**Hand-over after the visit to the rental firm**

They lease out shelf-carrying robots for the busy months. They want a low vehicle that drives under a storage rack, lifts it, carries it to the picker and sets it down. Each season the robots go to new sites with new floors and untrained people, who step on them. We plan 400 a year.

- **Rack:** 900 mm square. Clear between its legs is 820 mm both ways and 310 mm high. Keep 15 mm free above and 30 mm from every leg, also when the vehicle turns on the spot under the rack. The rack must keep its heading meanwhile, or turn 90 degrees in 3 s. Its feet must come 30 mm off the floor, within 4 s.
- **Codes:** one on the floor and one under the rack's middle, both to be read when the vehicle stands centred.
- **Load:** 600 kg with the rack, centre of mass up to 100 mm off centre and 1.2 m high.
- **Travel:** 1.5 m/s loaded, 5% ramps, floor joints up to 5 mm high.
- **Duty:** 48 V, 10 hours between charges at a mean of 250 W, 0 to 45 °C. It charges itself, and also from a hand charger.
- **People:** they share the aisles. ISO 3691-4 applies. Loaded and at full speed, it must stop within 2 m.
- **Handling:** under 200 kg, hoisted on and off vans. A 75 kg person may step on its nose or tail.
- **Service:** wheel or battery changed on site with hand tools, within an hour.
- **Price:** they will pay about €16,000, so parts and assembly must stay under €10,000.

We have our own sheet-metal, welding, machining and assembly shops. Regular suppliers do castings, forgings, extrusions, gears, plastics and rubber, heat treatment, plating, painting and circuit boards.

---

**What the rack leaves**

The inner corners of the legs lie 410 × √2 = 580 mm from the rack's middle. A plain rectangle of 944 × 708 mm swings at 590 mm and hits them. So I cut the body's plan with a circle of 506 mm radius. The rear bumper is then the furthest point, at 538 mm. The load face stands 290 mm high when lowered, and a 60 mm stroke brings it to 350.

**Grip on someone else's floor**

With the load, 770 kg must brake at about 1 m/s², which takes 770 N at the drive wheels. At a friction of 0.48 they need 1,600 N of weight on them. Sprung drive wheels would press that hard on an empty robot too. It weighs about 1,670 N, so its castors would carry almost nothing.

I use two rocking bogies instead. Each has a drive wheel in front, a castor behind, and the chassis on a 20 mm pin between them, 180 mm behind the axle. Two more castors sit on the frame in front. Driving forward, the pins take 300/480 of a centred load and the wheels 170/350 of that, about 30% or 2,300 N. The share follows the payload without a spring.

The pins are also the rear tipping line. A load 100 mm rearward keeps an 80 mm lever, or 470 N·m. Speeding up at 0.6 m/s² takes 600 × 0.6 × 1.14 = 410 N·m, so the controller stops there when the lift is up. On a ramp the chassis may still nod back. It then lands after 2 degrees on rubber buffers, 5 mm clear, over the rear castors.

**Getting torque to the wheels past the cameras**

Motors with planetary reducers in line with the axle would need about 2 × (157 + 100) mm. The wheels' inner faces are 570 mm apart, which leaves 56 mm in the middle, where the cameras look down. So each 750 W servo stands beside the axle and drives through two helical stages, 19.95:1. At 2.4 N·m that gives 45 N·m a wheel after losses, or 900 N for the pair. A 5% ramp takes 378 N, plus about 150 N of rolling drag. At 3,000 rpm the robot could do 1.57 m/s.

The gear case is also the bogie's front half. It is sand-cast A356, since 400 of each hand don't pay for a die. The wheel shaft runs in a 6007 and a 6905 bearing, so the motor carries no wheel load. The wheel is ductile iron with a moulded polyurethane tread.

**Lifting with the middle open**

Both codes lie on the centre line, so a central screw is out. A scissor with 400 mm arms, in the 156 mm between base and lift plate, stands at 23 degrees and needs 6.3 / tan 23° = 15 kN from its actuator.

Four 20 × 5 ball screws on a 360 mm square carry the load directly. At rest the worst one sees 2.7 kN, against a rating of 15.2 kN. One toothed belt links them to a 400 W servo with a 10:1 reducer. The lift needs (600 + 37) × 9.81 = 6,250 N, and the drive is set to 7,000 N, with a peak of 9,000. Four C45 steel posts in bronze bushes take side loads, and their shoulders and caps are the hard stops.

If the belt breaks with the lift at rest, a brake on each screw holds, rated 3.2 N·m. Brakes on only two opposite screws would have almost no margin: with the load toward one of them, it would see 4,280 N × 5 mm / 2π × 0.9 = 3.1 N·m on a level floor, and about 3.4 on a 5% ramp. With four, the worst one sees 2.7 kN × 5 mm / 2π × 0.9 = 1.9 N·m on the level.

The screws' base is steel, 9.5 mm thick and ground, so that they stay upright. The lift plate is 14.5 mm aluminium, to save mass.

**Turning under a rack that stands still**

A geared slewing ring carries the 650 mm disc. The rack's inertia is about 87 kg·m². Reaching 60°/s in one second takes 91 N·m, and the drive gives 190 through 280:1. This motor rides on the lift plate. Nothing electric turns with the disc, so there is no slip ring.

**A frame and skin for 400 a year**

The cost aim decides here. The chassis is laser-cut plate with tabs, welded, in S355 for floor, bulkheads, castor plates and rail cleats, and S235 for the rest. A cast frame this long would need large patterns and much machining. The bosses under the lift are faced after welding, so plate accuracy is enough. Top cover and fascias are vacuum formed, and front and rear fascia come off one tool. Moulds for parts this size would cost far more.

Aluminium bearers, 8 mm thick, lie 2 mm under the cover's nose and tail for the foot that will land there: 750 N × 392 / 4 = 74 N·m, or 115 MPa.

**Seeing people, and the leads that move**

A second safety scanner would strain the budget. One looks forward, 2 m at full speed. Backward the robot creeps at 0.1 m/s behind a 700 mm bumper with 20 mm of overtravel. Scanner, safety controller, drives, motors, reducers, battery, castors and slewing ring are bought.

The 48 V, 70 Ah pack lies at the rear. Its 13 × 14 cells of size 21700, 5 Ah each, stand in two layers of 286 × 154 mm, 140 mm high together, in a case of 344 × 170 × 182 mm. They weigh 13 of its 26 kg. Two strips on the tail meet the dock, with a contactor behind them, and a finger-proof socket takes the hand charger. Motor leads hang in a loose bow at each bogie, and the turn motor's leads have one for the stroke. Clips on the decks hold their ends.

**Building it, and mending it at a customer's**

Lift unit and drive modules are built on the bench and lowered into the chassis. Then come side rails, decks, lift plate, slewing ring, disc, battery and covers. The top cover lifts off past the disc. With both fascias off too, a wheel comes out behind its side panel and screwed-on rail. The battery slides out behind the rear fascia and tail plate, with the disc in place. The belt is changed through the floor. Four eyes under the top cover take hoist hooks.

**Check against the brief**

- Rack clearance: met. 20 mm above, 52 mm each side (716 mm over the cover's legs), 42 mm when turning.
- Feet off the floor: met, 40 mm in about 3 s. Quarter turn: met, 2.5 s. Rack's heading: held while the body turns no faster than the disc's 60°/s.
- Codes: to be tested. Two cameras, back to back on the centre line, have both in view.
- 600 kg: lifting is met by the lift drive. If the belt breaks at rest, the four screw brakes hold by calculation: the worst one needs 1.9 N·m on the level and about 1.9 + (3.4 − 3.1) = 2.2 N·m on a 5% ramp, against 3.2. Whether they stop a moving lift is to be tested. Carrying is missed: a front castor carries 2.3 kN standing and reaches its 300 kg rating in hard braking. It needs a higher rating, to leave room for joints. Nothing larger can swivel there, so one of this size has still to be found.
- 1.5 m/s: met by calculation on the level. Starting on 5%: met by calculation.
- 5 mm joints: to be tested. Rolling at 0.5 m/s the robot holds 96 J, and lifting the front castors takes up to 20 J. From rest, even a 3 mm step needs about 1,200 N with a centred load, and the wheels grip only 2,300 × 0.48 = 1,100 N, so the controller then backs the robot off and takes a run.
- Stopping in 2 m: to be tested on the level. With the load forward the wheels carry only 1,700 N, and braking takes more off them. That leaves about 0.8 m/s², or 1.6 m with reaction. A scanner field of 1.7 m would leave too little for measuring error, so it is 2 m. Down a 5% ramp it is missed at full speed: only about 0.25 m/s² is left, and 1.5² / (2 × 0.25) = 4.5 m. So ramps are marked on the robot's map, and the controller takes them at 0.5 m/s at most, which needs 0.5² / (2 × 0.25) = 0.5 m and the reaction. A ramp that someone leaves off the map isn't capped. That stays open: a tilt sensor must slow the robot on any slope, and how far it runs on meanwhile has to be worked out.
- 10 hours: met by calculation with a new, warm pack. Its 46.8 V × 70 Ah = 3,276 Wh last 3,276 / 250 = 13.1 h. Not shown for an aged one: at 80% it lasts 13.1 × 0.8 = 10.5 h run flat, so 10 hours leave only 5% for the cut-off and the way to the dock. The capacity at which a pack must be replaced has to be worked out. A 60 Ah pack at 80% would last only 9.0 h. At 0 °C: to be tested.
- 48 V and hand charger: met. Docking and 0 to 45 °C: to be tested.
- Under 200 kg, hoisted: to be tested. It is planned at 170 kg, but may come out nearer 180, so the first one must be weighed and its eyes proof-loaded.
- Step on nose or tail: missed. The bearers lie under the flat top only; the cover's sides and its sloping edge have none. At nose and tail the bearers must reach under both, on added posts further out, and leave the strap screws, tail screws and hoist eyes in reach from above. Where those posts can stand among the units and cables has to be worked out.
- ISO 3691-4: missed behind and beside the rack, where people aren't seen; the rest is to be assessed. The missing rear scanner is my trade for cost, paid for in slow reversing. But the 900 mm rack overhangs the bumper by 100 mm a side, and its corners swing unseen when it turns. Safety scanners must watch its rear and sides too; their places have to be worked out, as each of the rack's legs hides what is behind it.
- One-hour service: to be tested.
- Cost: not costed; parts and assembly must be priced against the €10,000 before release. Welded plate and formed covers serve it; the four screw brakes, the larger pack and the scanners still to be added work against it.

**Open points**

The model that follows has none of these yet:
- Holding up release: scanners for the rack's rear and sides, front castors of a higher rating, bearers under the cover's sloping edge and sides, a tilt sensor for unmapped ramps.

design.py (build123d, millimetres) builds the pieces and their assembly, and ends with product, the parts list, where each made piece names the folder of its shop programs. Its other words: bodies: what moves as one, the first standing still; joins: how the copies of a body hold; joints: a tree, each at 0 in the pose drawn; stops: copies that meet at the end of a range; couples: gears, screws, belts and cables; rolls: how it runs on the floor; cables: drawn only; order: each copy with the way it comes from, and how far; show: about six seconds of the product at work; along: threaded on before the wire is fixed; bends: pressed aside as the other moves; carries: the load of its use; yearly: how many are made in a year; spec: the ratings, loads, sizes and flows of such a product; drives: what moves each axis; tools: tool points with their payload; tolerances: datums, sizes and fits that matter, by piece. Part 1 of 5:

FILE: design.py
import functools
import math
import re

from build123d import *

# A shelf-lifting warehouse robot. Its front faces -y; the wheels' axle lies along x, under the middle of the disc.

# ---- Skin
HALF_W, HALF_L, SWING_R, CORNER_R = 354, 472, 506, 110  # the plan at the skirt's foot
SKIRT_Z, SKIRT_TOP, DRAFT, WALL, LAP_GAP = 20, 214, 3, 4, 1
TOP_Z, CROWN_R, CROWN_BLEND, SHOULDER, CREASE_R, OPENING_R = 288, 395, 40, 14, 11, 328
FACET_X, FACET_FROM, FACET_TO = 338, -315, -222  # the flat along each side, and its slanted start
POST_X, POST_Y, POST_D = 283, 211, 16
DIMPLE_D, DIMPLE_DEEP, DIMPLE_R = 21, 5, 7  # rounded so that the sheet draws into them
BAND_Z, LEG_Z = 208, 40
LEG_FRONT = [(-345, BAND_Z), (-305, 196), (-287, 160), (-287, 105), (-300, 66), (-322, LEG_Z)]
LEG_BACK = [(-232, LEG_Z), (-200, 108), (-168, 150), (-110, 171), (40, 187), (200, 199), (335, BAND_Z)]
SEAM_Y, SEAM_SCREW_OFF, SEAM_SCREW_H = 240, 18, (50, 144)
PANEL_SHOULDER, PANEL_SLOT = (5.5, 4.3), (9, 5.8)  # a side panel grows 0.7 more than its rail at 45 C, so its rear end slides on shoulder screws
BEARER_R, BEARER_HALF, BEARER_Z, BEARER_T, BEARER_POST = (334, 394), 210, 274, 8, (196, 322)  # under the top cover's nose and tail, for a foot or a carton
SLOT_L, SLOT_H, SLOT_Z, SLOT_LIP, STOP_Z, STOP_HOLE = 276, 23, 79, 3, 167, 44
EDGE_L, EDGE_H, EDGE_DEEP, EDGE_Z, EDGE_RAIL_T, EDGE_SCREWS, EDGE_LEAD_X = 300, 14, 12, 28, 3, (-120, 0, 120), 60
BUMPER_W, BUMPER_H, BUMPER_DEEP, BUMPER_Z, BUMPER_R, BUMPER_RAIL, BUMPER_SCREW_TURN = 700, 24, 35, 33, 6, (680, 21), 36  # across the whole tail, and further out than contacts and buttons
LAMP_TURN, LAMP_DEPTH = 25, 460  # the lamps face so far outward; their plane lies so far from the centre
LAMP_EDGE = [(-73, 116, 14), (0, 116, 400), (100, 122, 6), (142, 192, 4), (-64, 167, 25), (-87, 150, 8)]  # along the wall, height, radius
LAMP_RIDGE_Z, LAMP_BULGE, LAMP_FALL, LAMP_RISE = 143, 5, 9, 7  # the ridge, its flanks' angle, and the shift that makes it climb outward
LAMP_WALL, LAMP_FLANGE, LAMP_GAP = 2.5, 6, 0.8
LAMP_FILLET, LAMP_CORE_R = LAMP_WALL / 2, 1.8  # the lens's inside corners: behind its face and at the root of its flange, and between its sides
DISC_D, DISC_Z, DISC_T, PAD_BORE, PAD_T = 650, 277, 8, 445, 5
SIGHT_D, WINDOW_D, WINDOW_T, GUARD_D, GUARD_H, GUARD_T = 100, 130, 4, 648, 54, 3
DOCK_W, DOCK_H, DOCK_T, DOCK_Z, DOCK_SCREWS = 156, 80, 12, 112, (140, 64)  # the charging block on the tail
STRIP_L, STRIP_W, STRIP_T, STRIP_SUNK, STRIP_PITCH, STRIP_BOLTS = 116, 20, 5, 3, 36, 70
REAR_BUTTON_X, REAR_BUTTON_Y, REAR_BUTTON_Z, FRONT_BUTTON_Y, POWER_HOLE = 215, 427, 180, -443, 32
SERVICE_X, FAN_Z, FAN, FAN_SCREWS, FAN_OPENING, VENT, VENT_PITCH, VENTS = 118, 170, (60, 60, 15), 50, 57, (52, 6), 10, 5  # fans, charging socket and brake release on the tail

# ---- Chassis
FLOOR_Z, FLOOR_T, PLATE_T, RIB_T, FIT = 28, 5, 8, 5, 0.2
FLOOR_TOP, TAB_H = FLOOR_Z + FLOOR_T, FLOOR_T - 1
BULKHEAD_Y, BAY_X, BAY_END, NOTCH_Y, FLOOR_SIGHT_D = 235, 179, 405, (-135, 92), 110
TAB_L, BULKHEAD_TABS, RIB_TAB_Y, LUG_TAB_Y = 20, (-90, 90), 330, 222
RAIL_L, RAIL_H, RAIL_FOOT, RAIL_GAP, HORN_H, HORN_Y = 610, 110, 4, 0.5, 182, 205
CLEAT_FROM, CLEAT_H, CLEAT_TAB_Y, CLEAT_SCREWS = 135, 106, 215, [(y, h) for y in (150, 220) for h in (28, 92)]
CLEAT_WINDOW, CLEAT_WINDOW_H = (42, 40, 8), 48  # reamer, pivot pin and the key for its keeper's screws pass here
CLEAT_RELIEF = 8  # for the tips of the skirt's screws, which go right through the rail
HATCH, SIDE_HATCH_X, SIDE_HATCH_Y, HATCH_R = (192, 420), (144, 210), 216, 26  # the floor is open under all five pulleys and both idlers
BAY_WINDOW, BAY_WINDOW_PITCH = (118, 122, 20), 158  # in the floor, shut by the battery's tray
LID, LID_SCREWS = (408, 460, 3), [(x, y) for x in (-120, 120) for y in (-180, -60, 60, 180)] + [(0, -222), (0, 222)]
NOSE_W, NOSE_FOOT, NOSE_H, TAIL_W, TAIL_H = 300, 1, 38, 320, 184
TAIL_FOOT_X, TAIL_FOOT_T, TAIL_SCREW = (100, 178), 12, (168, 444)
LIFTING_X, LIFTING_Z, LIFTING_D = 309, 200, 18  # four eyes for hooks, under the top cover
CASTOR_X, CASTOR_Y, CASTOR_H, CASTOR_TRAIL, CASTOR_D, CASTOR_HOLES = 258, 325, 100, 25, 75, (88, 62)
SHELF_Z, REAR_SHELF_Z = CASTOR_H + PLATE_T, 138  # the rear castors rise and fall under their shelves
DECK_T, DECK_SCREWS = 6, [(320, 253), (196, 350)]
DECK_Z, REAR_DECK_Z = SHELF_Z + DECK_T, REAR_SHELF_Z + DECK_T
BOSS_X, BOSS_Y, BOSS_D, BOSS_PILOT = 138, 220, 24, 16

# ---- Drive module, as on the +x side. Spots in its plane are (y, height over the axle); depths count from the case's joint face.
# The pins lie so far back that the rated load may stand 210 mm off the disc's centre before a front castor lifts. Should the chassis nod all the same,
# it lands after 2 degrees on a rubber buffer over each rear castor, and then stands on those castors. At the foot of a 5 % slope the buffers stay clear.
WHEEL_D, WHEEL_W, TREAD_T, TRACK, JOINT_X = 200, 50, 8, 620, 224
AXLE_Z = WHEEL_D / 2
HELIX, BACKLASH = 15, 0.2
FIRST_M, MOTOR_TEETH, FIRST_TEETH = 1, 17, 100  # the pinion passes through the bore of the motor's bearing
SECOND_M, COUNTER_TEETH, SECOND_TEETH = 1.5, 23, 78
COUNTER_ANGLE, MOTOR_ANGLE = 175, 70
FIRST_FROM, FIRST_TO, COUNTER_TO, SECOND_FROM, SECOND_TO = 2, 15, 39, 18, 37
COUNTER_SEAT, GEAR_SEAT, WHEEL_SEAT, COLLAR_D, WHEEL_PRESS, PULLER_PITCH = 17, 28, 28, 42, 0.04, 80
PRESS, JOURNAL, DOWEL_TIGHT, DOWEL_FREE = 0.03, 0.01, 5.98, 6.02  # gear seats; k5 in the inner rings, while the outer rings slide in H7; reamers for the 6 mm dowels
CASE_ROOM, CASE_WALL, CASE_DEEP, CASE_DRAFT, EAR_R = (67.5, 56, 24), 7, 41, 1.5, 8.5
HUB_BOSS, COUNTER_BOSS, PIVOT_BOSS = (78, 77), (46, 57), (38, 74)  # diameter, height
OUTER_AT, SEAL, SEAL_AT, SEAL_TRACK, HUB_FROM, HUB_TO, COVER_T = 52, (35, 52, 7), 69, (30, 35, 13), 79, 106, 15
COUNTER_BEARING, INNER_BEARING, OUTER_BEARING = (15, 32, 9), (25, 42, 9), (35, 62, 14)  # 6002, 6905, 6007
PIVOT, PIVOT_D, BUSH, LUG_R, LUG_H, LUG_PLAY, ROCK = (180, -38), 20, (23, 21.5, 30, 1.5), 20, 28, 0.3, 2.5
PIN_STUB, PIN_SLOT, KEEPER, KEEPER_GAP, KEEPER_SCREWS = 12, (5.3, 4, 0.5), (40, 20, 5), 0.5, 24  # the keeper lies in a slot outside the lug, clear of its floor, and carries no weight
BUFFER_D, BUFFER_H, BUFFER_PLATE, BUFFER_STUD = 40, 10, 2, (8, 12)
SEAT_FROM, SEAT_END, SEAT_H, SEAT_DEEP, SEAT_SCREWS = 140, 218, 28, 46, [(y, deep) for y in (152, 206) for deep in (11, 35)]  # the case's seat for the castor arm
ARM_X, ARM_T, ARM_END, ARM_PLAY = (218, 273), 15, (112, 88), 3
WHEEL_MOTOR = dict(flange=80, pilot=70, circle=90, bolt=6, lengths=(100, 32, 25))  # 750 W servo frame
SMALL_MOTOR = dict(flange=60, pilot=50, circle=70, bolt=5, lengths=(75, 30, 22))  # 400 W servo frame

# ---- Lift
STROKE, OVERRUN, SCREW_PITCH, SCREW_D, LEAD, SCREW_TOP = 60, 2, 360, 20, 5, 270
BASE_Z, BASE_T, BASE_W, BASE_L, BASE_SIGHT_D = 66.5, 9.5, 410, 466, 80  # the base is ground flat on both faces; it is steel, so that the screws stay upright under load
BASE_TOP = BASE_Z + BASE_T
THRUST_BEARING, THRUST_Z, HOUSING_D, HOUSING_PILOT, HOUSING_CIRCLE = (15, 35, 11), 80, 62, 36, 49  # 7202, in pairs
THRUST_TOP, HOUSING_PILOT_L, LOCK_NUT, LOCK_SPACER = THRUST_Z + 2 * THRUST_BEARING[2], 3, (24, 8), (15, 21, 7)  # the nut lies below the housing, where a socket of 33 reaches it
BRAKE_D, BRAKE_H, BRAKE_CIRCLE, BRAKE_PLATE_T = 72, 20, 63, 8  # each screw has a brake, which holds the load without the belt
SHOULDER_Z = THRUST_TOP + BRAKE_PLATE_T + BRAKE_H
NUT_Z, NUT_D, NUT_L, NUT_FLANGE, NUT_FLANGE_T, NUT_CIRCLE, NUT_ANGLES = 150, 36, 51, 58, 10, 47, (0, 45, 135, 180, 225, 315)  # ball nut 20 x 5, DIN 69051
LIFT_Z, LIFT_T, LIFT_HALF, LIFT_OPENING, SLEEVE_PILOT = 232.5, 14.5, 216, 300, 32  # the lift plate is milled flat on both faces
LIFT_TOP = LIFT_Z + LIFT_T
GUIDE_X, GUIDE_Y, GUIDE_D, GUIDE_FOOT_D, GUIDE_PILOT, GUIDE_Z = 100, 213, 20, 30, 16, 150
GUIDE_BUSH, GUIDE_SLEEVE_D, GUIDE_FLANGE, GUIDE_FLANGE_T, GUIDE_CIRCLE, GUIDE_SPIGOT = (26, 50), 42, 65, 12, 53, 40
GUIDE_PLAY, BUSH_TIGHT, SLEEVE_PLAY = 0.08, 0.07, 0.4  # the sleeves of guides and nuts find their places before they are screwed tight
BUSH_SHOULDER = (22, 3)
GUIDE_TOP = GUIDE_Z + GUIDE_BUSH[1] + BUSH_SHOULDER[1] + STROKE + OVERRUN
BELT_PITCH, BELT_W, BELT_Z, BELT_LAND, BELT_BACK, PULLEY_TEETH, PULLEY_TOP = 5, 15, 46, 0.57, 1.17, 30, 64  # HTD 5M
LIFT_MOTOR_Y, IDLER_X, IDLER_Y, IDLER_D, JACK_Z, BLOCK_OFF, TENSION_BLOCK, SLIDER_T = 108, 55, 64.7, 36, 82, 42, (40, 12, 16), 10
REDUCER_PILOT, REDUCER_CIRCLE, REDUCER_SHAFT, REDUCER_SHAFT_L, REDUCER_L, LIFT_RATIO = 40, 52, 14, 35, 62, 10  # planetary frame 60
SWITCH_X, SWITCH_Y, SWITCH_SPOTS, SWITCH_GAP, FLAG_X, FLAG_Z = 173, 85, [(13, 146), (-13, 143), (0, 194)], 2, 198, 140
SWITCH_L, SWITCH_THREAD_L, HOME_GAP = 52, 48, 1.5
DUCT_X, DUCT_L, DUCT_W, DUCT_SCREWS = 133, 240, 25, 200
BRIDGE_Z, BRIDGE_HALF, BRIDGE_W, BRIDGE_T, BRIDGE_SCREWS = 172, 42, 70, 4, (118, 44)
CAMERA_SCREW, CAMERA_FOOT, RING_D, RING_BORE, RING_POSTS, RING_POST_H, RING_TWIST = 17.5, 2.5, 72, 32, 58, 40, 18

# ---- Turntable
RING_M, RING_TEETH, PINION_TEETH, TURN_RATIO = 3, 140, 20, 40
PINION_Y = -RING_M * (RING_TEETH + PINION_TEETH) / 2
RACE_D, RING_BORE_D, INNER_CIRCLE, OUTER_CIRCLE, RING_H, RING_SCREWS = 360, 312, 334, 386, 26, 12
PINION_Z, PINION_H, PINION_OPENING, HOME, RING_DOWEL_DEEP = 252, 18, 46, (-147, -228), 8
TURN_FRAME, TURN_PILOT, TURN_CIRCLE, TURN_SHAFT, TURN_COLLAR, TURN_BOX, TURN_AXIS_DOWN = 90, (68, 3), 80, 22, (25, 5), 80, 82  # right-angle planetary frame 90
ADAPTER, ADAPTER_SCREWS, ADAPTER_TRAVEL = (124, 96, 8), [(x, y) for x in (-52, 52) for y in (12, -24)], 3  # it slides, to set 0.2 of backlash at the ring's marked high tooth
ADAPTER_R, ADAPTER_SUNK = 10, 3  # a recess under the lift plate guides it
TURN_Z, TURN_FACE = LIFT_Z + ADAPTER_SUNK - ADAPTER[2], TURN_BOX / 2 + 14

# ---- Electrics
BATTERY, BATTERY_Y, TRAY_T, STRAP_T, STRAP_W, CUSHION_T = (344, 170, 182), 344, 2, 2.5, 30, 2
BATTERY_TOP, CUSHION = FLOOR_TOP + TRAY_T + BATTERY[2], (BATTERY[0] - 40, STRAP_W - 2, CUSHION_T + 1)
UNIT_FOOT, DRIVE_BODY, DRIVE_HOLES, CONVERTER_BODY, CONVERTER_SCREWS = 3, (100, 34, 64), [(56, 13), (-56, -13)], (100, 34, 50), 112  # a drive's screws stand beside its plugs
FRONT_UNIT_X, FRONT_DRIVE_Y, CONVERTER_X, CONVERTER_Y, REAR_DRIVE_X, REAR_DRIVE_Y = 230, -265, 266, -305, (-226, -264), 320
COMPUTER_AT, COMPUTER_BODY, COMPUTER_SCREWS = (88, -335), (104, 84, 44), (116, 60)
SAFETY_AT, RADIO_AT, REAR_IO_AT, SAFETY_BODY, SMALL_BODY, SMALL_SCREWS = (75, -418), (-75, -412), (-310, 303), (56, 46, 40), (56, 36, 40), 68
FUSES_AT, FUSES_BODY, FUSES_SCREWS, CONTACTORS_AT, CONTACTOR_SCREWS = (290, 296), (76, 46, 36), 88, [(228, 277), (228, 343)], 52
PRECHARGE_AT, PRECHARGE_BODY, PRECHARGE_SCREWS = (281, 361), (44, 26, 26), 54
SCANNER_Y, SCANNER_BASE, SCANNER_H, SCANNER_SCREWS, DECK_HOLE = -418, (80, 80, 32), 72, (92, 56), (0, -325, 24)
SOUNDER_AT, SOUNDER, SOUNDER_SCREWS = (-100, -410), (42, 16), 54
SHIELD, SHIELD_Y, SHIELD_POST_H, SHIELD_POSTS = (340, 94, 1.5), -339, 100, [(x, y) for x in (-162, 162) for y in (-305, -355)]  # over board and computer, under the gap round the disc
BOARD_T, STANDOFF_H = 1.6, 10
CONTROLLER_AT, CONTROLLER, CONTROLLER_HOLES = (-92, -338), (124, 88), (114, 78)
CONTROLLER_PLUGS = {"zero": (-42, 36), "spare zero": (-27, 36), "top": (-12, 36), "home": (3, 36), "up light": (22, 36), "down light": (38, 36),
                    "supply": (-42, -36), "right lamp": (-14, -36), "left lamp": (3, -36), "computer": (22, -36), "bus": (40, -36)}
LAMP_BOARD, LAMP_BOARD_U, LAMP_BOARD_Z, LAMP_BOARD_BACK, LAMP_BOARD_HOLES = (190, 40), 20, 152, 7, 110
BRACKET_T, BRACKET_FOOT, BRACKET_SCREW, BUTTON_BRACKET_W, BUTTON_HOLE = 3, 30, 19, 52, 22.3  # IEC 60947-5-1
DECK_NOSE, DECK_NOTCH, DECK_TONGUE, CASTOR_RELIEF = (95, 461.5), (46, 286), (236, 271, 202), 10  # the nose backs the fascia; the notch clears the turn reducer; the tongue carries a clip
WHEEL_LEAD, SERVO_LEAD, ENCODER_LEAD, BUS_LEAD = 12, 10, 5, 6
CLIP_T, CLIP_W, CLIP_REACH, CLIP_POSTS = 1.2, 10, 8, {WHEEL_LEAD: 40, SERVO_LEAD: 40, ENCODER_LEAD: 20}
FRONT_CLIP_X, REAR_CLIP_Y = (146, 163), (212, 246)  # where the flexing leads are gripped: motor, encoder

# ---- Centre lines of the bent pieces, as (x, z), with their thickness; the inner radius is one thickness
BENT = {
    "button bracket": ([(-BRACKET_FOOT, BRACKET_T / 2), (-BRACKET_T / 2, BRACKET_T / 2), (-BRACKET_T / 2, STOP_Z - DECK_Z + 22)], BRACKET_T),
    "rear button bracket": ([(-BRACKET_FOOT, BRACKET_T / 2), (-BRACKET_T / 2, BRACKET_T / 2), (-BRACKET_T / 2, REAR_BUTTON_Z - REAR_DECK_Z + 22)], BRACKET_T),
    "lamp bracket": ([(-BRACKET_FOOT, BRACKET_T / 2), (-BRACKET_T / 2, BRACKET_T / 2), (-BRACKET_T / 2, LAMP_BOARD_Z - DECK_Z + 12)], BRACKET_T),
    "switch bracket": ([(-BRACKET_FOOT + 4, BRACKET_T / 2), (-BRACKET_T / 2, BRACKET_T / 2), (-BRACKET_T / 2, 215 - BASE_TOP)], BRACKET_T),
    "flag": ([(-BRACKET_FOOT, BRACKET_T / 2), (-BRACKET_T / 2, BRACKET_T / 2), (-BRACKET_T / 2, LIFT_Z - FLAG_Z)], BRACKET_T),
    "bridge": ([(x * s, z) for s in (-1, 1) for x, z in [(BRIDGE_HALF + 26, BRIDGE_T / 2), (BRIDGE_HALF, BRIDGE_T / 2), (BRIDGE_HALF, BRIDGE_Z - BASE_TOP - BRIDGE_T / 2)][::-s]], BRIDGE_T),
    "strap": ([(x * s, z) for s in (-1, 1) for x, z in [(DECK_SCREWS[1][0] + 11, STRAP_T / 2), (BATTERY[0] / 2 + 4, STRAP_T / 2), (BATTERY[0] / 2 + 4, BATTERY_TOP + CUSHION_T + STRAP_T / 2 - REAR_DECK_Z)][::-s]], STRAP_T),
    "tray": ([(-BATTERY[1] / 2 - 2, 28), (-BATTERY[1] / 2 - 2, TRAY_T / 2), (BATTERY[1] / 2, TRAY_T / 2)], TRAY_T),
}

# ---- Blind threads, as (diameter, depth), the lower end first
POST_THREADS, BOSS_THREAD, SEAT_THREAD, WHEEL_THREAD, CASE_THREAD, PIN_THREAD = [(6, 18), (6, 17)], (10, 20), (8, 18), (10, 22), (6, 14), (6, 12)
GUIDE_THREADS, SLEEVE_THREADS = [(8, 20), (8, 18)], [(6, 13), (6, 16)]

CLEAR = {3: 3.4, 4: 4.5, 5: 5.5, 6: 6.6, 8: 9, 10: 11}  # clearance holes
PITCH = {3: 0.5, 4: 0.7, 5: 0.8, 6: 1, 8: 1.25, 10: 1.5}
LEAD_IN, DOWEL_LEAD_IN = 0.8, 0.4
EDGE_BREAK = 0.3  # on the cut edges of the large plates that a hand meets; the small ones are tumbled
LEAN = math.tan(math.radians(DRAFT))
UP = (Align.CENTER, Align.CENTER, Align.MIN)
DOWN = (Align.CENTER, Align.CENTER, Align.MAX)
FLIP, HALF_TURN = Rot(180, 0, 0), Rot(0, 0, 180)
QUARTERS, LEFT_AND_RIGHT = [(1, 1), (-1, 1), (-1, -1), (1, -1)], (1, -1)


# ---------------------------------------------------------------- Helpers

def polar(radius, angle, about=(0, 0)):
    return about[0] + radius * math.cos(math.radians(angle)), about[1] + radius * math.sin(math.radians(angle))


def circle_of(d, count, start=0, about=(0, 0)):
    return [polar(d / 2, start + 360 * k / count, about) for k in range(count)]


def grid_of(w, h, about=(0, 0)):
    return [(about[0] + a * w / 2, about[1] + b * h / 2) for a, b in QUARTERS]


def pair_of(pitch, angle=0, about=(0, 0)):
    return circle_of(pitch, 2, angle, about)


def spots(place, points):
    """Where these points of a placed piece lie in the plan."""
    return [tuple(round(v, 3) for v in tuple((place * Pos(*p)).position)[:2]) for p in points]


def mirrored(half):
    """A whole outline from its +x half, given from the bottom up."""
    return half + [(-p[0], *p[1:]) for p in reversed(half)]


def outline(points):
    """A polygon through (x, y) or (x, y, corner radius)."""
    corners = [p[:2] for p in points]
    turning = sum(a[0] * b[1] - b[0] * a[1] for a, b in zip(corners, corners[1:] + corners[:1]))
    with BuildSketch() as sketch:
        Polygon(*(corners if turning > 0 else corners[::-1]), align=None)
        for x, y, *radius in points:
            if radius:
                fillet(sketch.vertices().sort_by_distance((x, y, 0))[0], radius[0])
    return sketch.sketch


def taut(wheels):
    """The straight runs of a band drawn anticlockwise round (centre, radius); a negative radius lies outside the band."""
    runs = []
    for (a, ra), (b, rb) in zip(wheels, wheels[1:] + wheels[:1]):
        out = math.degrees(math.atan2(b[1] - a[1], b[0] - a[0]) - math.acos((ra - rb) / math.dist(a, b)))
        runs.append((polar(ra, out, a), polar(rb, out, b), out))
    return runs


def banded(wheels):
    """The area inside such a band."""
    runs = taut(wheels)
    with BuildSketch() as sketch:
        with BuildLine():
            for (centre, radius), before, after in zip(wheels, runs[-1:] + runs, runs):
                sweep = (after[2] - before[2]) % 360 - 360 * (radius < 0)
                ThreePointArc(before[1], polar(radius, before[2] + sweep / 2, centre), after[0])
                Line(after[0], after[1])
        make_face()
    return sketch.sketch


def stepped(steps, edge, way):
    """Points (radius, z) along steps of (diameter, from, to), with the corners that stand out chamfered; way is 1 outside and -1 in a bore."""
    points = []
    for k, (d, z0, z1) in enumerate(steps):
        for z, along, other in ((z0, 1, k - 1), (z1, -1, k + 1)):
            proud = way * (d - steps[other][0]) / 2 if 0 <= other < len(steps) else math.inf
            corner = [(d / 2 - way * edge, z), (d / 2, z + along * edge)] if proud > 1.5 * edge else [(d / 2, z)]
            points += corner[::along]
    return points


def turned(outside, inside=(), edge=0.5):
    """The half section of a turned piece, with lead-in chamfers."""
    bore = stepped(inside, edge, -1) if inside else [(0, outside[0][1]), (0, outside[-1][2])]
    return Plane.XZ * outline(stepped(outside, edge, 1) + bore[::-1])


def bent(name):
    """The section of a bent piece, standing in the xz plane."""
    path, t = BENT[name]
    ways = [(Vector(b) - Vector(a)).normalized() for a, b in zip(path, path[1:])]
    sides = []
    for side in (1, -1):
        row = []
        for k, point in enumerate(path):
            a, b = ways[max(k - 1, 0)], ways[min(k, len(ways) - 1)]
            spot = Vector(point) + Vector(0, 0, side).cross(a + b) * (t / 2 / (1 + a.dot(b)))
            turn = a.cross(b).Z * side
            row.append((spot.X, spot.Y) + ((t if turn > 0 else 2 * t,) if abs(turn) > 0.1 else ()))
        sides += row[::side]
    return Plane.XZ * outline(sides)


def holes(points, d, plane=Plane.XY):
    with Locations(plane), Locations(*points):
        Cylinder(d / 2, 1200, mode=Mode.SUBTRACT)


def pockets(points, d, depth, plane):
    """Flat-bottomed holes, into the face that the plane lies on."""
    with Locations(plane), Locations(*points):
        Cylinder(d / 2, depth, align=DOWN, mode=Mode.SUBTRACT)


def tapped(points, d, depth, plane):
    """Blind threads, drawn at their major diameter, with the core hole and its point beyond them."""
    core, drilled = (d - PITCH[d]) / 2, depth + 3 * PITCH[d]
    with BuildPart() as tool:
        revolve(Plane.XZ * outline([(0, 0), (d / 2, 0), (d / 2, -depth), (core, -depth), (core, -drilled), (0, -drilled - 0.6 * core)]), Axis.Z)
    with Locations(plane), Locations(*points):
        add(tool.part, mode=Mode.SUBTRACT)


def sunk(points, d, plane, depth=12):
    """Countersunk holes for ISO 10642 heads."""
    with Locations(plane), Locations(*points):
        CounterSinkHole(CLEAR[d] / 2, 1.12 * d, depth, 90)


def lead_ins(points, d, plane, size=LEAD_IN):
    """Chamfers on the mouths of bores, in the face that the plane lies on."""
    with Locations(plane), Locations(*points):
        Cone(d / 2 - size, d / 2 + size, 2 * size, align=DOWN, mode=Mode.SUBTRACT)


def blended(shape, one, other, radius):
    """The shape, rounded along the edges where the skins of these two solids meet."""
    seam = [edge for edge in shape.edges() if all(solid.shell().distance_to(edge @ 0.5) < 0.001 for solid in (one, other))]
    return shape.solid().fillet(radius, seam)


def above(z):
    return Plane.XY.offset(z)


def below(z):
    """A face that looks down; x and y keep their places but for the sign of y."""
    return Plane((0, 0, z), (1, 0, 0), (0, 0, -1))


def seen_from_below(points):
    return [(x, -y) for x, y in points]


KEYS = {12: (4, 4, 2.5), 14: (5, 5, 3), 15: (5, 5, 3), 17: (5, 5, 3), 22: (6, 6, 3.5), 28: (8, 7, 4)}  # DIN 6885: width, height and depth in the shaft, by shaft


def key_seat(d, z, length):
    """A keyway in a shaft, toward +x."""
    width, _, depth = KEYS[d]
    with BuildSketch(Plane((d / 2 - depth, 0, z), (0, 0, 1), (1, 0, 0))) as seat:
        SlotOverall(length, width)
    extrude(seat.sketch, 10, dir=(1, 0, 0), mode=Mode.SUBTRACT)


def key_reach(d):
    return d / 2 + KEYS[d][1] - KEYS[d][2] + 0.3


def key_way(d):
    """A keyway through a hub, toward +x."""
    Box(key_reach(d), KEYS[d][0], 400, align=(Align.MIN, Align.CENTER, Align.CENTER), mode=Mode.SUBTRACT)


def pitch_r(module, teeth, helix=HELIX):
    return module * teeth / 2 / math.cos(math.radians(helix))


def twist(module, teeth, helix):
    """Degrees that a helical tooth turns on each millimetre."""
    return math.degrees(math.tan(math.radians(helix)) / pitch_r(module, teeth, helix))


def toothed(module, teeth, z0, z1, helix=0):
    """Involute teeth of 20 degrees from z0 to z1; at z0 a tooth points along +x."""
    r = pitch_r(module, teeth, helix)
    pressure = math.atan(math.tan(math.radians(20)) / math.cos(math.radians(helix)))
    base, root, tip = r * math.cos(pressure), r - 1.25 * module, r + module
    roll = lambda a: math.tan(a) - a
    half = lambda radius: math.degrees(math.pi / 2 / teeth - BACKLASH / 4 / r + roll(pressure) - roll(math.acos(min(base / radius, 1))))
    foot = max(base, r - 0.9 * module)
    flank = [foot, (foot + tip) / 2 - 0.1 * module, tip]
    fill = min(0.85 * 180 / teeth, half(foot) + math.degrees(0.14 * module / root))
    with BuildLine(mode=Mode.PRIVATE) as tooth:
        ThreePointArc(*[polar(radius, -half(radius)) for radius in flank])
        ThreePointArc(polar(tip, -half(tip)), (tip, 0), polar(tip, half(tip)))
        ThreePointArc(*[polar(radius, half(radius)) for radius in flank[::-1]])
        Polyline(polar(foot, half(foot)), polar(root, fill), polar(root, 360 / teeth - fill), polar(foot, 360 / teeth - half(foot)))
    face = Face(Wire([Pos(0, 0, z0) * Rot(0, 0, 360 * k / teeth) * edge for k in range(teeth) for edge in tooth.edges()]))
    if not helix:
        return Solid.extrude(face, (0, 0, z1 - z0))
    return Solid.extrude_linear_with_rotation(face, (0, 0, z0), (0, 0, z1 - z0), twist(module, teeth, helix) * (z1 - z0))


# ---------------------------------------------------------------- Covers

POSTS = grid_of(2 * POST_X, 2 * POST_Y)
POST_PLAY, POST_NECK, POST_SLOT = 0.4, 10, (12.4, 10.4)  # the washer seats on the post's neck, so that the screw doesn't crush the cover
POST_TOP = TOP_Z - DIMPLE_DEEP + POST_PLAY


def lean(z):
    """How far the walls have leant in at that height."""
    return (z - SKIRT_Z) * LEAN


def plan(out):
    """The body's outline, so far outside the skirt's foot: a rectangle cut by the turning circle."""
    with BuildSketch() as sketch:
        Rectangle(2 * (HALF_W + out), 2 * (HALF_L + out))
        Circle(SWING_R + out, mode=Mode.INTERSECT)
        fillet(sketch.vertices().filter_by(lambda v: abs(v.Y) > 1), CORNER_R + out)
    return sketch.sketch


@functools.cache
def tub(out, z0=SKIRT_Z, z1=SKIRT_TOP):
    """All that lies within the leaning wall, so far outside the skirt."""
    with BuildPart() as part:
        extrude(Pos(0, 0, z0) * plan(out - lean(z0)), z1 - z0, taper=DRAFT)
    return part.part


@functools.cache
def hood(inset, z0=LEG_Z):
    """The top cover's outer shape, or with inset = WALL the room under it."""
    top, slope = TOP_Z - inset, math.radians(SHOULDER)
    crown = CROWN_R - inset * math.tan(slope / 2)
    side = lambda z: HALF_W + LAP_GAP + WALL - lean(z)
    with BuildPart() as part:
        add(tub(LAP_GAP + WALL - inset, z0, TOP_Z + 5))
        with BuildSketch(Plane.XZ):
            Polygon((0, z0), (SWING_R + 30, z0), (SWING_R + 30, top - (SWING_R + 30 - crown) * math.tan(slope)), (crown, top), (0, top), align=None)
        revolve(axis=Axis.Z, mode=Mode.INTERSECT)
        low, high = Vector(side(SKIRT_TOP), FACET_TO, SKIRT_TOP), Vector(side(TOP_Z), FACET_FROM, TOP_Z)
        deep = Vector(FACET_X, FACET_FROM + 45, TOP_Z)
        with BuildPart(mode=Mode.PRIVATE) as facet:
            with Locations((HALF_W, 0, TOP_Z)):
                Box(100, 2 * HALF_L, 200)
            for normal in (Vector(0, 1, 0).cross(deep - low), (deep - low).cross(high - low)):
                normal = normal.normalized() * math.copysign(1, normal.X)
                split(bisect_by=Plane(low - normal * inset, z_dir=normal))
        add([facet.part, mirror(facet.part, Plane.YZ, mode=Mode.PRIVATE)], mode=Mode.SUBTRACT)
        fillet(part.edges().filter_by(GeomType.CIRCLE).filter_by(lambda e: abs(e.radius - crown) < 0.01), CROWN_BLEND - inset)
        roof = part.faces().filter_by(lambda f: f.normal_at().Z > 0.9)
        walls = part.faces().filter_by(lambda f: abs(f.normal_at().Z) < 0.5)
        fillet([e for e in roof.edges() if e in walls.edges()], CREASE_R - inset)
    return part.part


def cover_edge():
    """What is trimmed off the top cover, seen from the side: the band's lower edge and the leg."""
    with BuildSketch(Plane.YZ) as sketch:
        with BuildLine():
            Spline(*LEG_FRONT, tangents=((1, 0), (-0.7, -0.7)))
            Polyline(LEG_FRONT[-1], (LEG_FRONT[-1][0], 0), (-SWING_R, 0), (-SWING_R, BAND_Z), LEG_FRONT[0])
            Spline(*LEG_BACK, tangents=((0.4, 0.9), (1, 0)))
            Polyline(LEG_BACK[-1], (SWING_R, BAND_Z), (SWING_R, 0), (LEG_BACK[0][0], 0), LEG_BACK[0])
        edges = sketch.pending_edges
        add([Face(wire) for wire in Wire.combine(edges)])
    return sketch.sketch


@functools.cache
def dimpled(inset, z0=LEG_Z):
    """The hood with the four dimples that its screws sit in."""
    with BuildPart() as part:
        add(hood(inset, z0))
        foot = DIMPLE_D / 2 + inset * math.tan(math.pi / 8)
        section = outline([(0, -DIMPLE_DEEP), (foot, -DIMPLE_DEEP, DIMPLE_R + inset), (foot + DIMPLE_DEEP, 0, DIMPLE_R - inset), (DIMPLE_D, 0), (DIMPLE_D, 1), (0, 1)])
        dimple = revolve(Plane.XZ * section, Axis.Z, mode=Mode.PRIVATE)
        with Locations(above(TOP_Z - inset)), Locations(*POSTS):
            add(dimple, mode=Mode.SUBTRACT)
    return part.part


def post_slots():
    """They point at the middle, so that the cover can grow and yet stays centred on the disc"""
    with BuildSketch() as sketch:
        for x, y in POSTS:
            with Locations((x, y)):
                SlotOverall(*POST_SLOT, rotation=math.degrees(math.atan2(y, x)))
    return sketch.sketch


def make_top_cover():
    with BuildPart() as part:
        add(dimpled(0))
        add(dimpled(WALL, SKIRT_Z), mode=Mode.SUBTRACT)
        extrude(cover_edge(), HALF_W + 20, both=True, mode=Mode.SUBTRACT)
        holes([(0, 0)], 2 * OPENING_R)
        extrude(post_slots(), TOP_Z, dir=(0, 0, 1), mode=Mode.SUBTRACT)
    return part.part


def lamp_plane(side=1):
    """Looks out of a lamp: x along the wall, y up."""
    turn = math.radians(LAMP_TURN)
    way = Vector(side * math.sin(turn), -math.cos(turn), 0)
    return Plane(way * LAMP_DEPTH, (math.cos(turn), side * math.sin(turn), 0), way)


def lamp_outline(*offsets):
    with BuildSketch() as sketch:
        add(outline(LAMP_EDGE))
        for amount in offsets:
            offset(amount=amount)
    return sketch.sketch


def lamp_bulge(inset):
    """Two flanks that follow the wall and meet in the lamp's ridge."""
    fall, out = math.tan(math.radians(LAMP_FALL)), LAMP_BULGE - lean(LAMP_RIDGE_Z) - inset
    with BuildPart() as part:
        extrude(Pos(0, 0, LAMP_RIDGE_Z + 70) * plan(out + 70 * (fall - LEAN)), -120, taper=LAMP_FALL - DRAFT)
        extrude(Pos(LAMP_RISE, 0, LAMP_RIDGE_Z - 45) * plan(out + 45 * (fall + LEAN)), 110, taper=LAMP_FALL + DRAFT, mode=Mode.INTERSECT)
    return part.part


@functools.cache
def lamp_forms():
    """The lens's outer form, the room behind it and all that lies behind its flange, in the lens's own frame."""
    local = lamp_plane().to_local_coords
    behind, wall = local(tub(-WALL - LAMP_WALL)), local(tub(-WALL))
    prism = lambda sketch, draft=1: extrude(sketch, 60, dir=(0, 0, 1), taper=draft, mode=Mode.PRIVATE)
    rim, core, back = prism(lamp_outline(-LAMP_GAP)), prism(lamp_outline(-LAMP_GAP - LAMP_WALL - LAMP_CORE_R, LAMP_CORE_R)), local(lamp_bulge(LAMP_WALL))
    form = (local(lamp_bulge(0)) & rim) + (wall & prism(lamp_outline(LAMP_FLANGE), 0))
    return blended(form, wall, rim, LAMP_FILLET), blended(back & core, back, core, LAMP_FILLET), behind


def make_left_lens():
    form, room, behind = lamp_forms()
    with BuildPart() as part:
        add(form)
        add([behind, room], mode=Mode.SUBTRACT)
    return part.part


def make_right_lens():
    with BuildPart() as part:
        add(mirror(make_left_lens(), Plane.YZ, mode=Mode.PRIVATE))
    return part.part


def wall_place(y, z, out=0.0, side=1):
    """A spot on the side wall, z pointing out of it."""
    way = Vector(side * math.cos(math.radians(DRAFT)), 0, math.sin(math.radians(DRAFT)))
    return Plane(Vector(side * (HALF_W - lean(z)), y, z) + way * out, (0, side, 0), way).location


def end_place(x, z, out=0.0):
    """A spot on the front wall, z pointing out of it."""
    way = Vector(0, -math.cos(math.radians(DRAFT)), math.sin(math.radians(DRAFT)))
    return Plane(Vector(x, lean(z) - HALF_L, z) + way * out, (1, 0, 0), way).location


def corner_place(turn, z):
    """A spot on the front wall's turning circle, so many degrees from the middle."""
    return Rot(0, 0, turn) * Pos(0, HALF_L - SWING_R) * end_place(0, z)


def slope_of(z):
    """The height z, measured up the leaning wall from the skirt's foot."""
    return (z - SKIRT_Z) / math.cos(math.radians(DRAFT))


SIDE_WALL, END_WALL = wall_place(0, SKIRT_Z), end_place(0, SKIRT_Z)
PANEL_SCREWS = [(s * (SEAM_Y - SEAM_SCREW_OFF), h) for s in (-1, 1) for h in SEAM_SCREW_H]
FASCIA_SCREWS = [(s * (SEAM_Y + SEAM_SCREW_OFF), h) for s in (-1, 1) for h in SEAM_SCREW_H]
EDGE_SPOTS, EDGE_LEAD = [(x, slope_of(EDGE_Z)) for x in EDGE_SCREWS], (EDGE_LEAD_X, slope_of(EDGE_Z))
BUMPER_CORNERS = [corner_place(s * BUMPER_SCREW_TURN, BUMPER_Z) for s in LEFT_AND_RIGHT]
DOCK_AT = (0, slope_of(DOCK_Z))
FANS_AT, (RELEASE_AT, SOCKET_AT) = [[(s * SERVICE_X, slope_of(z)) for s in LEFT_AND_RIGHT] for z in (FAN_Z, DOCK_Z)]
FAN_HOLES, M4_WASHER = grid_of(FAN_SCREWS, FAN_SCREWS)[::2], (4.3, 9, 0.8)
FASCIA_SIDES = [SIDE_WALL * Pos(*p) for p in FASCIA_SCREWS[:2]] + [HALF_TURN * SIDE_WALL * Pos(*p) for p in FASCIA_SCREWS[2:]]


@functools.cache
def fascia():
    """What the front and the rear fascia have in common: they come off one forming tool."""
    with BuildPart() as part:
        add(tub(0))
        add(tub(-WALL), mode=Mode.SUBTRACT)
        split(bisect_by=Plane.XZ.offset(SEAM_Y + 1))
        for place in FASCIA_SIDES:
            sunk([(0, 0)], 4, Plane(place))
        pockets(EDGE_SPOTS, CLEAR[4], 10, Plane(END_WALL))
        pockets([EDGE_LEAD], 5, 10, Plane(END_WALL))
    return part.part


def front_windows():
    with BuildSketch() as sketch:
        with Locations((0, slope_of(SLOT_Z))):
            SlotOverall(SLOT_L, SLOT_H)
        with Locations((0, slope_of(STOP_Z))):
            Circle(STOP_HOLE / 2)
    return sketch.sketch


def rear_windows():
    with BuildSketch() as sketch:
        with Locations(DOCK_AT):
            RectangleRounded(DOCK_W + 3, DOCK_H + 3, DOCK_R + 1.5)
        with Locations((-REAR_BUTTON_X, slope_of(REAR_BUTTON_Z))):
            Circle(STOP_HOLE / 2 + 1)
        with Locations((REAR_BUTTON_X, slope_of(REAR_BUTTON_Z)), RELEASE_AT, SOCKET_AT):
            Circle(POWER_HOLE / 2)
        with Locations(*FANS_AT), GridLocations(1, VENT_PITCH, 1, VENTS):
            SlotOverall(*VENT)
    return sketch.sketch


def make_front_fascia():
    window = lamp_plane() * lamp_outline()
    with BuildPart() as part:
        add(fascia())
        extrude(window, 60, dir=lamp_plane().z_dir, mode=Mode.SUBTRACT)
        extrude(window.mirror(Plane.YZ), 60, dir=lamp_plane(-1).z_dir, mode=Mode.SUBTRACT)
        extrude(END_WALL * front_windows(), 60, both=True, mode=Mode.SUBTRACT)
        nose = part.faces().filter_by(GeomType.PLANE).sort_by_distance(end_place(0, (SLOT_Z + STOP_Z) / 2).position)[0]
        fillet(nose.inner_wires().sort_by(SortBy.LENGTH)[-1].edges(), SLOT_LIP)
    return part.part


def make_rear_fascia():
    with BuildPart() as part:
        add(fascia())
        extrude(END_WALL * rear_windows(), 60, both=True, mode=Mode.SUBTRACT)
        for place in BUMPER_CORNERS:
            pockets([(0, 0)], CLEAR[4], 10, Plane(place))
    return part.part


def make_side_panel():
    """Fixed at its front end and slotted at its rear; it lies the other way up on the right side."""
    with BuildPart() as part:
        Box(2 * SEAM_Y - 2, SKIRT_TOP - SKIRT_Z, WALL, align=(Align.CENTER, Align.MIN, Align.MIN))
        sunk(PANEL_SCREWS[:2], 4, above(WALL))
        with BuildSketch():
            with Locations(*PANEL_SCREWS[2:]):
                SlotOverall(*PANEL_SLOT)
        extrude(amount=WALL, mode=Mode.SUBTRACT)
    return part.part


BEARER_HOLES = [(s * BEARER_POST[0], BEARER_POST[1]) for s in LEFT_AND_RIGHT]


def make_cover_bearer():
    with BuildPart() as part:
        with BuildSketch():
            Circle(BEARER_R[1])
            Circle(BEARER_R[0], mode=Mode.SUBTRACT)
            Rectangle(2 * BEARER_HALF, BEARER_R[1] + 1, align=(Align.CENTER, Align.MIN), mode=Mode.INTERSECT)
        extrude(amount=BEARER_T)
        fillet([e for e in part.edges().filter_by(Axis.Z) if abs(e.center().X) > BEARER_HALF - 1], 6)
        sunk(BEARER_HOLES, 8, above(BEARER_T))
    return part.part


def make_cover_post():
    with BuildPart() as part:
        long = POST_TOP - FLOOR_TOP
        revolve(turned([(POST_D, 0, long - WALL - POST_PLAY), (POST_NECK, long - WALL - POST_PLAY, long)], edge=0.3), Axis.Z)
        tapped([(0, 0)], *POST_THREADS[0], below(0))
        tapped([(0, 0)], *POST_THREADS[1], above(long))
    return part.part


# ---------------------------------------------------------------- Chassis

def inside_rail(z):
    return HALF_W - lean(z) - (WALL + RIB_T) / math.cos(math.radians(DRAFT))


def inside_cleat(z):
    return inside_rail(z) - PLATE_T / math.cos(math.radians(DRAFT))


BOSSES = grid_of(2 * BOSS_X, 2 * BOSS_Y)
LUG_X = (JOINT_X - BUSH[3] - LUG_PLAY - PLATE_T, JOINT_X + PIVOT_BOSS[1] + BUSH[3] + LUG_PLAY)
LUGS_X = [s * (x + PLATE_T / 2) for s in LEFT_AND_RIGHT for x in LUG_X]
PIVOT_Z = AXLE_Z + PIVOT[1]
SCREWS_AT, LIFT_MOTOR_AT = grid_of(SCREW_PITCH, SCREW_PITCH), (0, LIFT_MOTOR_Y)
TAIL_SCREWS = [(s * TAIL_SCREW[0], TAIL_SCREW[1]) for s in LEFT_AND_RIGHT]
NOSE_SCREWS = grid_of(*SCANNER_SCREWS, (0, SCANNER_Y)) + pair_of(SOUNDER_SCREWS, 0, SOUNDER_AT)


def inside_end(z):
    return HALF_L - HALF_W + inside_rail(z)


def make_floor():
    side, end, back = inside_rail(FLOOR_TOP) - RAIL_GAP, inside_end(FLOOR_TOP), BULKHEAD_Y + RIB_T
    near, far = SIDE_HATCH_X

    def quarter(way, notch):
        return [(x, way * y, *r) for x, y, *r in [(near, SIDE_HATCH_Y, HATCH_R), (far, SIDE_HATCH_Y, HATCH_R), (far, abs(notch), 3), (side, abs(notch)), (side, back), (BAY_X + RIB_T, back, 4), (BAY_X + RIB_T, end - 5, 8), (NOSE_W / 2, end)]]
    with BuildPart() as part:
        extrude(outline(mirrored(quarter(-1, NOTCH_Y[0])[::-1] + quarter(1, NOTCH_Y[1]))), FLOOR_T)
        with BuildSketch():
            RectangleRounded(*HATCH, HATCH_R)
            with Locations(*pair_of(BAY_WINDOW_PITCH, 0, (0, BATTERY_Y))):
                RectangleRounded(*BAY_WINDOW)
            with Locations(*BOSSES):
                Circle(BOSS_PILOT / 2 + FIT)
            with Locations(*[(x, s * (BULKHEAD_Y + RIB_T / 2)) for x in BULKHEAD_TABS for s in (1, -1)]):
                Rectangle(TAB_L + 2 * FIT, RIB_T + 4 * FIT)
            with Locations(*grid_of(2 * BAY_X + RIB_T + 2, 2 * RIB_TAB_Y)):
                Rectangle(RIB_T + 2 + 2 * FIT, TAB_L + 2 * FIT)
            with Locations(*[(x, LUG_TAB_Y) for x in LUGS_X]):
                Rectangle(PLATE_T + FIT, TAB_L + 2 * FIT)
            with Locations(*grid_of(2 * inside_rail(FLOOR_TOP), 2 * CLEAT_TAB_Y)):
                Rectangle(2 * (PLATE_T + FIT), TAB_L + 2 * FIT)
            with Locations(*[(x, s * end) for x in EDGE_SCREWS for s in (1, -1)]):
                Circle(5)
            with Locations((EDGE_LEAD_X + 1, -end), (-EDGE_LEAD_X - 1, end)):
                SlotOverall(50, 10, rotation=90)
        extrude(amount=FLOOR_T, mode=Mode.SUBTRACT)
        sunk(seen_from_below(POSTS), 6, below(0))
        holes(TAIL_SCREWS, 6)
        holes(LID_SCREWS + NOSE_SCREWS, 4)
    return part.part


def make_belt_lid():
    """It shuts the floor's three openings; the floor camera looks through an open hole, so that there is no glass to glare or gather dust."""
    with BuildPart() as part:
        with BuildSketch():
            RectangleRounded(*LID[:2], 20)
            Circle(FLOOR_SIGHT_D / 2, mode=Mode.SUBTRACT)
        extrude(amount=LID[2])
        sunk(LID_SCREWS, 4, above(LID[2]))
    return part.part


def tab_at(x):
    return [(x - TAB_L / 2, 0), (x - TAB_L / 2, -TAB_H), (x + TAB_L / 2, -TAB_H), (x + TAB_L / 2, 0)]


def bulkhead(top):
    """Low in the middle, as high as the shelves at its ends, with a lifting eye on each."""
    eye = [(LIFTING_X + LIFTING_D, top, 3), (LIFTING_X + LIFTING_D, LIFTING_Z + LIFTING_D, LIFTING_D - 1), (LIFTING_X - LIFTING_D, LIFTING_Z + LIFTING_D, LIFTING_D - 1), (LIFTING_X - LIFTING_D, top, 5)]
    edge = [(inside_cleat(FLOOR_TOP), FLOOR_TOP), (inside_cleat(top), top), *eye, (BAY_X - 4, top, 3), (BAY_X - 14, CASTOR_H, 3)]
    with BuildPart() as part:
        extrude(outline(mirrored(tab_at(BULKHEAD_TABS[1]) + [(x, z - FLOOR_TOP, *r) for x, z, *r in edge])), RIB_T)
        holes(pair_of(2 * LIFTING_X, 0, (0, LIFTING_Z - FLOOR_TOP)), LIFTING_D)
    return part.part


def make_bulkhead():
    return bulkhead(SHELF_Z)


def arm_stop(face, way):
    """How high the arm's face at that height comes in the bulkhead, at the end of the bogie's travel."""
    rock = math.radians(ROCK)
    return PIVOT_Z + (face - PIVOT_Z) / math.cos(rock) + way * (BULKHEAD_Y + RIB_T - PIVOT[0]) * math.tan(rock)


def make_rear_bulkhead():
    """The castor arms pass through two windows, whose edges stop the bogies."""
    low, high = arm_stop(CASTOR_H, -1), arm_stop(CASTOR_H + ARM_T, 1)
    with BuildPart() as part:
        add(bulkhead(REAR_SHELF_Z))
        with BuildSketch():
            with Locations(*pair_of(sum(ARM_X), 0, (0, (low + high) / 2 - FLOOR_TOP))):
                RectangleRounded(ARM_X[1] - ARM_X[0] + 2 * ARM_PLAY, high - low, 2)
        extrude(amount=RIB_T, mode=Mode.SUBTRACT)
    return part.part


def bay_rib(top):
    start, high = BULKHEAD_Y + RIB_T, top - FLOOR_TOP
    with BuildPart() as part:
        extrude(outline([(start, 0), *tab_at(RIB_TAB_Y), (BAY_END + 25, 0), (BAY_END, high), (start, high)]), RIB_T)
    return part.part

def make_bay_rib():
    return bay_rib(CASTOR_H)


def make_rear_bay_rib():
    return bay_rib(REAR_SHELF_Z - PLATE_T)


def shelf(top):
    side, start = inside_cleat(top), BULKHEAD_Y + RIB_T
    with BuildPart() as part:
        extrude(outline([(BAY_X, start), (side, start), (side, RAIL_L / 2), (320, 372, 20), (270, BAY_END, 20), (BAY_X, BAY_END)]), PLATE_T)
        holes(DECK_SCREWS, 6)
        holes([BEARER_POST], 8)
    return part.part


def make_castor_plate():
    with BuildPart() as part:
        add(shelf(SHELF_Z))
        holes(grid_of(*CASTOR_HOLES, (CASTOR_X, CASTOR_Y)), 8)
    return part.part


def make_rear_shelf():
    return shelf(REAR_SHELF_Z)


def make_rail_cleat():
    """Its tab stands in a notch of the floor, clear of the wheel, and it steps down under the deck. Its threads are cut after welding."""
    foot, low = slope_of(FLOOR_TOP) + (WALL + RIB_T + PLATE_T) * LEAN, slope_of(SHELF_Z) - 1
    with BuildPart() as part:
        tab = [(y, foot + h) for y, h in tab_at(CLEAT_TAB_Y)]
        extrude(outline([(CLEAT_FROM, foot), *tab, (RAIL_L / 2, foot, 5), (RAIL_L / 2, low), (BULKHEAD_Y, low, 4), (BULKHEAD_Y, CLEAT_H, 10), (CLEAT_FROM, CLEAT_H, 10)]), PLATE_T)
        with BuildSketch(Pos(PIVOT[0], CLEAT_WINDOW_H)):
            RectangleRounded(*CLEAT_WINDOW)
        extrude(amount=PLATE_T, mode=Mode.SUBTRACT)
        holes(CLEAT_SCREWS, 6)
        holes(pair_of(2 * SEAM_SCREW_OFF, 0, (SEAM_Y, SEAM_SCREW_H[0])), CLEAT_RELIEF)
    return part.part


RAIL_SCREWS = mirrored(CLEAT_SCREWS)


def make_side_rail():
    """It spans the wheel, and is screwed on so that the wheel can come off."""
    with BuildPart() as part:
        extrude(outline(mirrored([(RAIL_L / 2, RAIL_FOOT, 5), (RAIL_L / 2, RAIL_H, 10), (HORN_Y + 70, HORN_H, 10), (HORN_Y, HORN_H, 10), (HORN_Y - 40, RAIL_H, 20)])), RIB_T)
        sunk(RAIL_SCREWS, 6, above(RIB_T))
        holes(PANEL_SCREWS + FASCIA_SCREWS, 4)
    return part.part


def end_plate(wide, high):
    with BuildPart() as part:
        extrude(outline(mirrored([(wide / 2, NOSE_FOOT), (wide / 2, high, 10)])), RIB_T)
        holes(EDGE_SPOTS, 4)
        with BuildSketch(Pos(EDGE_LEAD_X, 0)):
            SlotOverall(36, 16, rotation=90)  # the edge's lead passes here
        extrude(amount=RIB_T, mode=Mode.SUBTRACT)
    return part.part


def make_nose_plate():
    return end_plate(NOSE_W, NOSE_H)


def make_tail_plate():
    """It comes off with its two feet, and the battery slides out."""
    with BuildPart() as part:
        add(end_plate(TAIL_W, TAIL_H))
        with BuildSketch(Pos(*DOCK_AT)):
            RectangleRounded(STRIP_BOLTS + 40, STRIP_PITCH + 30, 8)
        extrude(amount=RIB_T, mode=Mode.SUBTRACT)
        holes(FANS_AT, FAN_OPENING)
        holes([RELEASE_AT, SOCKET_AT], BUTTON_HOLE)
        holes(grid_of(*DOCK_SCREWS, DOCK_AT) + [p for at in FANS_AT for p in spots(Pos(*at), FAN_HOLES)], 4)
    return part.part


def make_tail_foot():
    """It is also the battery's rear stop."""
    near, far = BATTERY_Y + BATTERY[1] / 2 + 1, inside_end(FLOOR_TOP + TAIL_FOOT_T)
    with BuildPart() as part:
        extrude(outline([(TAIL_FOOT_X[0], near, 3), (TAIL_FOOT_X[1], near, 3), (TAIL_FOOT_X[1], far, 8), (TAIL_FOOT_X[0], far)]), TAIL_FOOT_T)
        holes([TAIL_SCREW], CLEAR[6])
    return part.part


KEEPER_UP = PIVOT_D / 2 - PIN_SLOT[1] + KEEPER_GAP + KEEPER[1] / 2
KEEPER_HOLES = pair_of(KEEPER_SCREWS)


def make_pivot_lug():
    """A web from the bogie's pin back to the bulkhead."""
    pin = (PIVOT[0], PIVOT_Z - FLOOR_TOP)
    with BuildPart() as part:
        extrude(outline([(pin[0] - LUG_R, 0), *tab_at(LUG_TAB_Y), (BULKHEAD_Y, 0), (BULKHEAD_Y, pin[1] + LUG_H), (pin[0] - LUG_R, pin[1] + LUG_H, 6)]), PLATE_T)
        holes([pin], PIVOT_D)
        lead_ins([pin], PIVOT_D, above(PLATE_T))
        lead_ins(seen_from_below([pin]), PIVOT_D, below(0))
        holes(spots(Pos(pin[0], pin[1] + KEEPER_UP), KEEPER_HOLES), 5)
    return part.part


def make_lift_boss():
    with BuildPart() as part:
        revolve(turned([(BOSS_PILOT, -TAB_H, 0), (BOSS_D, 0, BASE_Z - FLOOR_TOP)]), Axis.Z)
        tapped([(0, 0)], *BOSS_THREAD, above(BASE_Z - FLOOR_TOP))
    return part.part


def make_battery_tray():
    with BuildPart() as part:
        extrude(bent("tray"), BATTERY[0] / 2 - 20, both=True)
    return part.part


CASTOR = "heavy twin-wheel swivel castor 75 mm, polyurethane, 100 high, plate 110 x 85, 300 kg"


def make_castor_top():
    with BuildPart() as part:
        with BuildSketch(above(CASTOR_H)):
            RectangleRounded(110, 85, 9)
        extrude(amount=-5)
        holes(grid_of(*CASTOR_HOLES), CLEAR[8])
        revolve(turned([(24, CASTOR_H - 21, CASTOR_H - 11), (72, CASTOR_H - 11, CASTOR_H - 5)]), Axis.Z)
    return part.part


def make_castor_fork():
    axle = (CASTOR_TRAIL, CASTOR_D / 2)
    with BuildPart() as part:
        revolve(turned([(72, CASTOR_H - 23, CASTOR_H - 11.1)]), Axis.Z)
        pockets([(0, 0)], 24.1, 10, above(CASTOR_H - 11.1))
        extrude(Plane.YZ * outline([(-30, CASTOR_H - 23), (axle[0] - 8, axle[1] - 16, 14), (axle[0] + 18, axle[1] - 14, 14), (32, CASTOR_H - 23)]), 7, both=True)
        with Locations(Plane.YZ), Locations(axle):
            Cylinder(14, 14)
        holes([axle], 15.1, Plane.YZ)
    return part.part


def make_castor_wheels():
    with BuildPart() as part:
        revolve(turned([(CASTOR_D, -32, -8), (26, -8, -7.1), (15, -7.1, 7.1), (26, 7.1, 8), (CASTOR_D, 8, 32)], edge=2), Axis.Z)
        for face in (above(32), below(-32)):
            pockets([(0, 0)], 52, 2, face)
    return part.part


# ---------------------------------------------------------------- Standard parts

@functools.cache
def cap_screw(d, length):
    head, key = {3: (5.5, 2.5), 4: (7, 3), 5: (8.5, 4), 6: (10, 5), 8: (13, 6), 10: (16, 8)}[d]
    with BuildPart() as part:
        revolve(Plane.XZ * outline([(0, -length), (d / 2 - 0.4, -length), (d / 2, 0.4 - length), (d / 2, 0), (head / 2, 0), (head / 2, 0.9 * d), (head / 2 - 0.09 * d, d), (0, d)]), Axis.Z)
        with BuildSketch(above(d)):
            RegularPolygon(key / 2, 6, major_radius=False)
        extrude(amount=-0.55 * d, mode=Mode.SUBTRACT)
    return part.part


@functools.cache
def flat_screw(d, length):
    with BuildPart() as part:
        revolve(Plane.XZ * outline([(0, -length), (0.4 * d, -length), (d / 2, 0.1 * d - length), (d / 2, -0.62 * d), (1.12 * d, 0), (0, 0)]), Axis.Z)
        with BuildSketch():
            RegularPolygon({4: 2.5, 5: 3, 6: 4, 8: 5, 10: 6}[d] / 2, 6, major_radius=False)
        extrude(amount=-0.44 * d, mode=Mode.SUBTRACT)
    return part.part


def make_cover_screw():
    with BuildPart() as part:
        with BuildSketch(Plane.XZ):
            with BuildLine():
                Polyline((2.1, 3.3), (0, 3.3), (0, -16), (2.4, -16), (3, -15.4), (3, 0), (5.25, 0), (5.25, 0.5))
                RadiusArc((5.25, 0.5), (2.1, 3.3), -6)
            make_face()
        revolve(axis=Axis.Z)
        with BuildSketch(above(3.3)):
            RegularPolygon(2, 6, major_radius=False)
        extrude(amount=-2, mode=Mode.SUBTRACT)
    return part.part


def make_shoulder_screw():
    with BuildPart() as part:
        d, long = PANEL_SHOULDER
        revolve(turned([(4, -RIB_T - 1, 0), (d, 0, long), (11, long, long + 2.4)], edge=0.3), Axis.Z)
        with BuildSketch(above(long + 2.4)):
            RegularPolygon(1.25, 6, major_radius=False)
        extrude(amount=-2, mode=Mode.SUBTRACT)
    return part.part


def set_screw(d, length):
    with BuildPart() as part:
        revolve(Plane.XZ * outline([(0, -length), (0.38 * d, -length), (d / 2, 0.12 * d - length), (d / 2, 0), (0, 0)]), Axis.Z)
        with BuildSketch():
            RegularPolygon(d / 4, 6, major_radius=False)
        extrude(amount=-0.46 * d, mode=Mode.SUBTRACT)
    return part.part


@functools.cache
def nut(d, flats, high):
    with BuildPart() as part:
        with BuildSketch():
            RegularPolygon(flats / 2, 6, major_radius=False)
            Circle(d / 2, mode=Mode.SUBTRACT)
        extrude(amount=high)
    return part.part


def nylon_nut(d):
    flats, body, high, foot, top = {4: (7, 3.2, 5, 6.6, 5.6), 5: (8, 4.7, 6.2, 7.5, 6.4)}[d]
    with BuildPart() as part:
        add(nut(d, flats, body))
        revolve(Plane.XZ * outline([(d / 2, body), (foot / 2, body), (top / 2, high), (d / 2, high)]), Axis.Z)  # the nylon insert's collar
    return part.part


@functools.cache
def ring(bore, d, high, edge=0.3):
    """A washer, a bush or a bearing's ring."""
    with BuildPart() as part:
        revolve(turned([(d, 0, high)], [(bore, 0, high)], edge), Axis.Z)
    return part.part


def inner_ring(size):
    return ring(size[0], size[0] + 0.32 * (size[1] - size[0]), size[2], 0.4)


def outer_ring(size):
    """With the balls and shields."""
    return ring(size[0] + 0.32 * (size[1] - size[0]) + 0.1, size[1], size[2], 0.4)
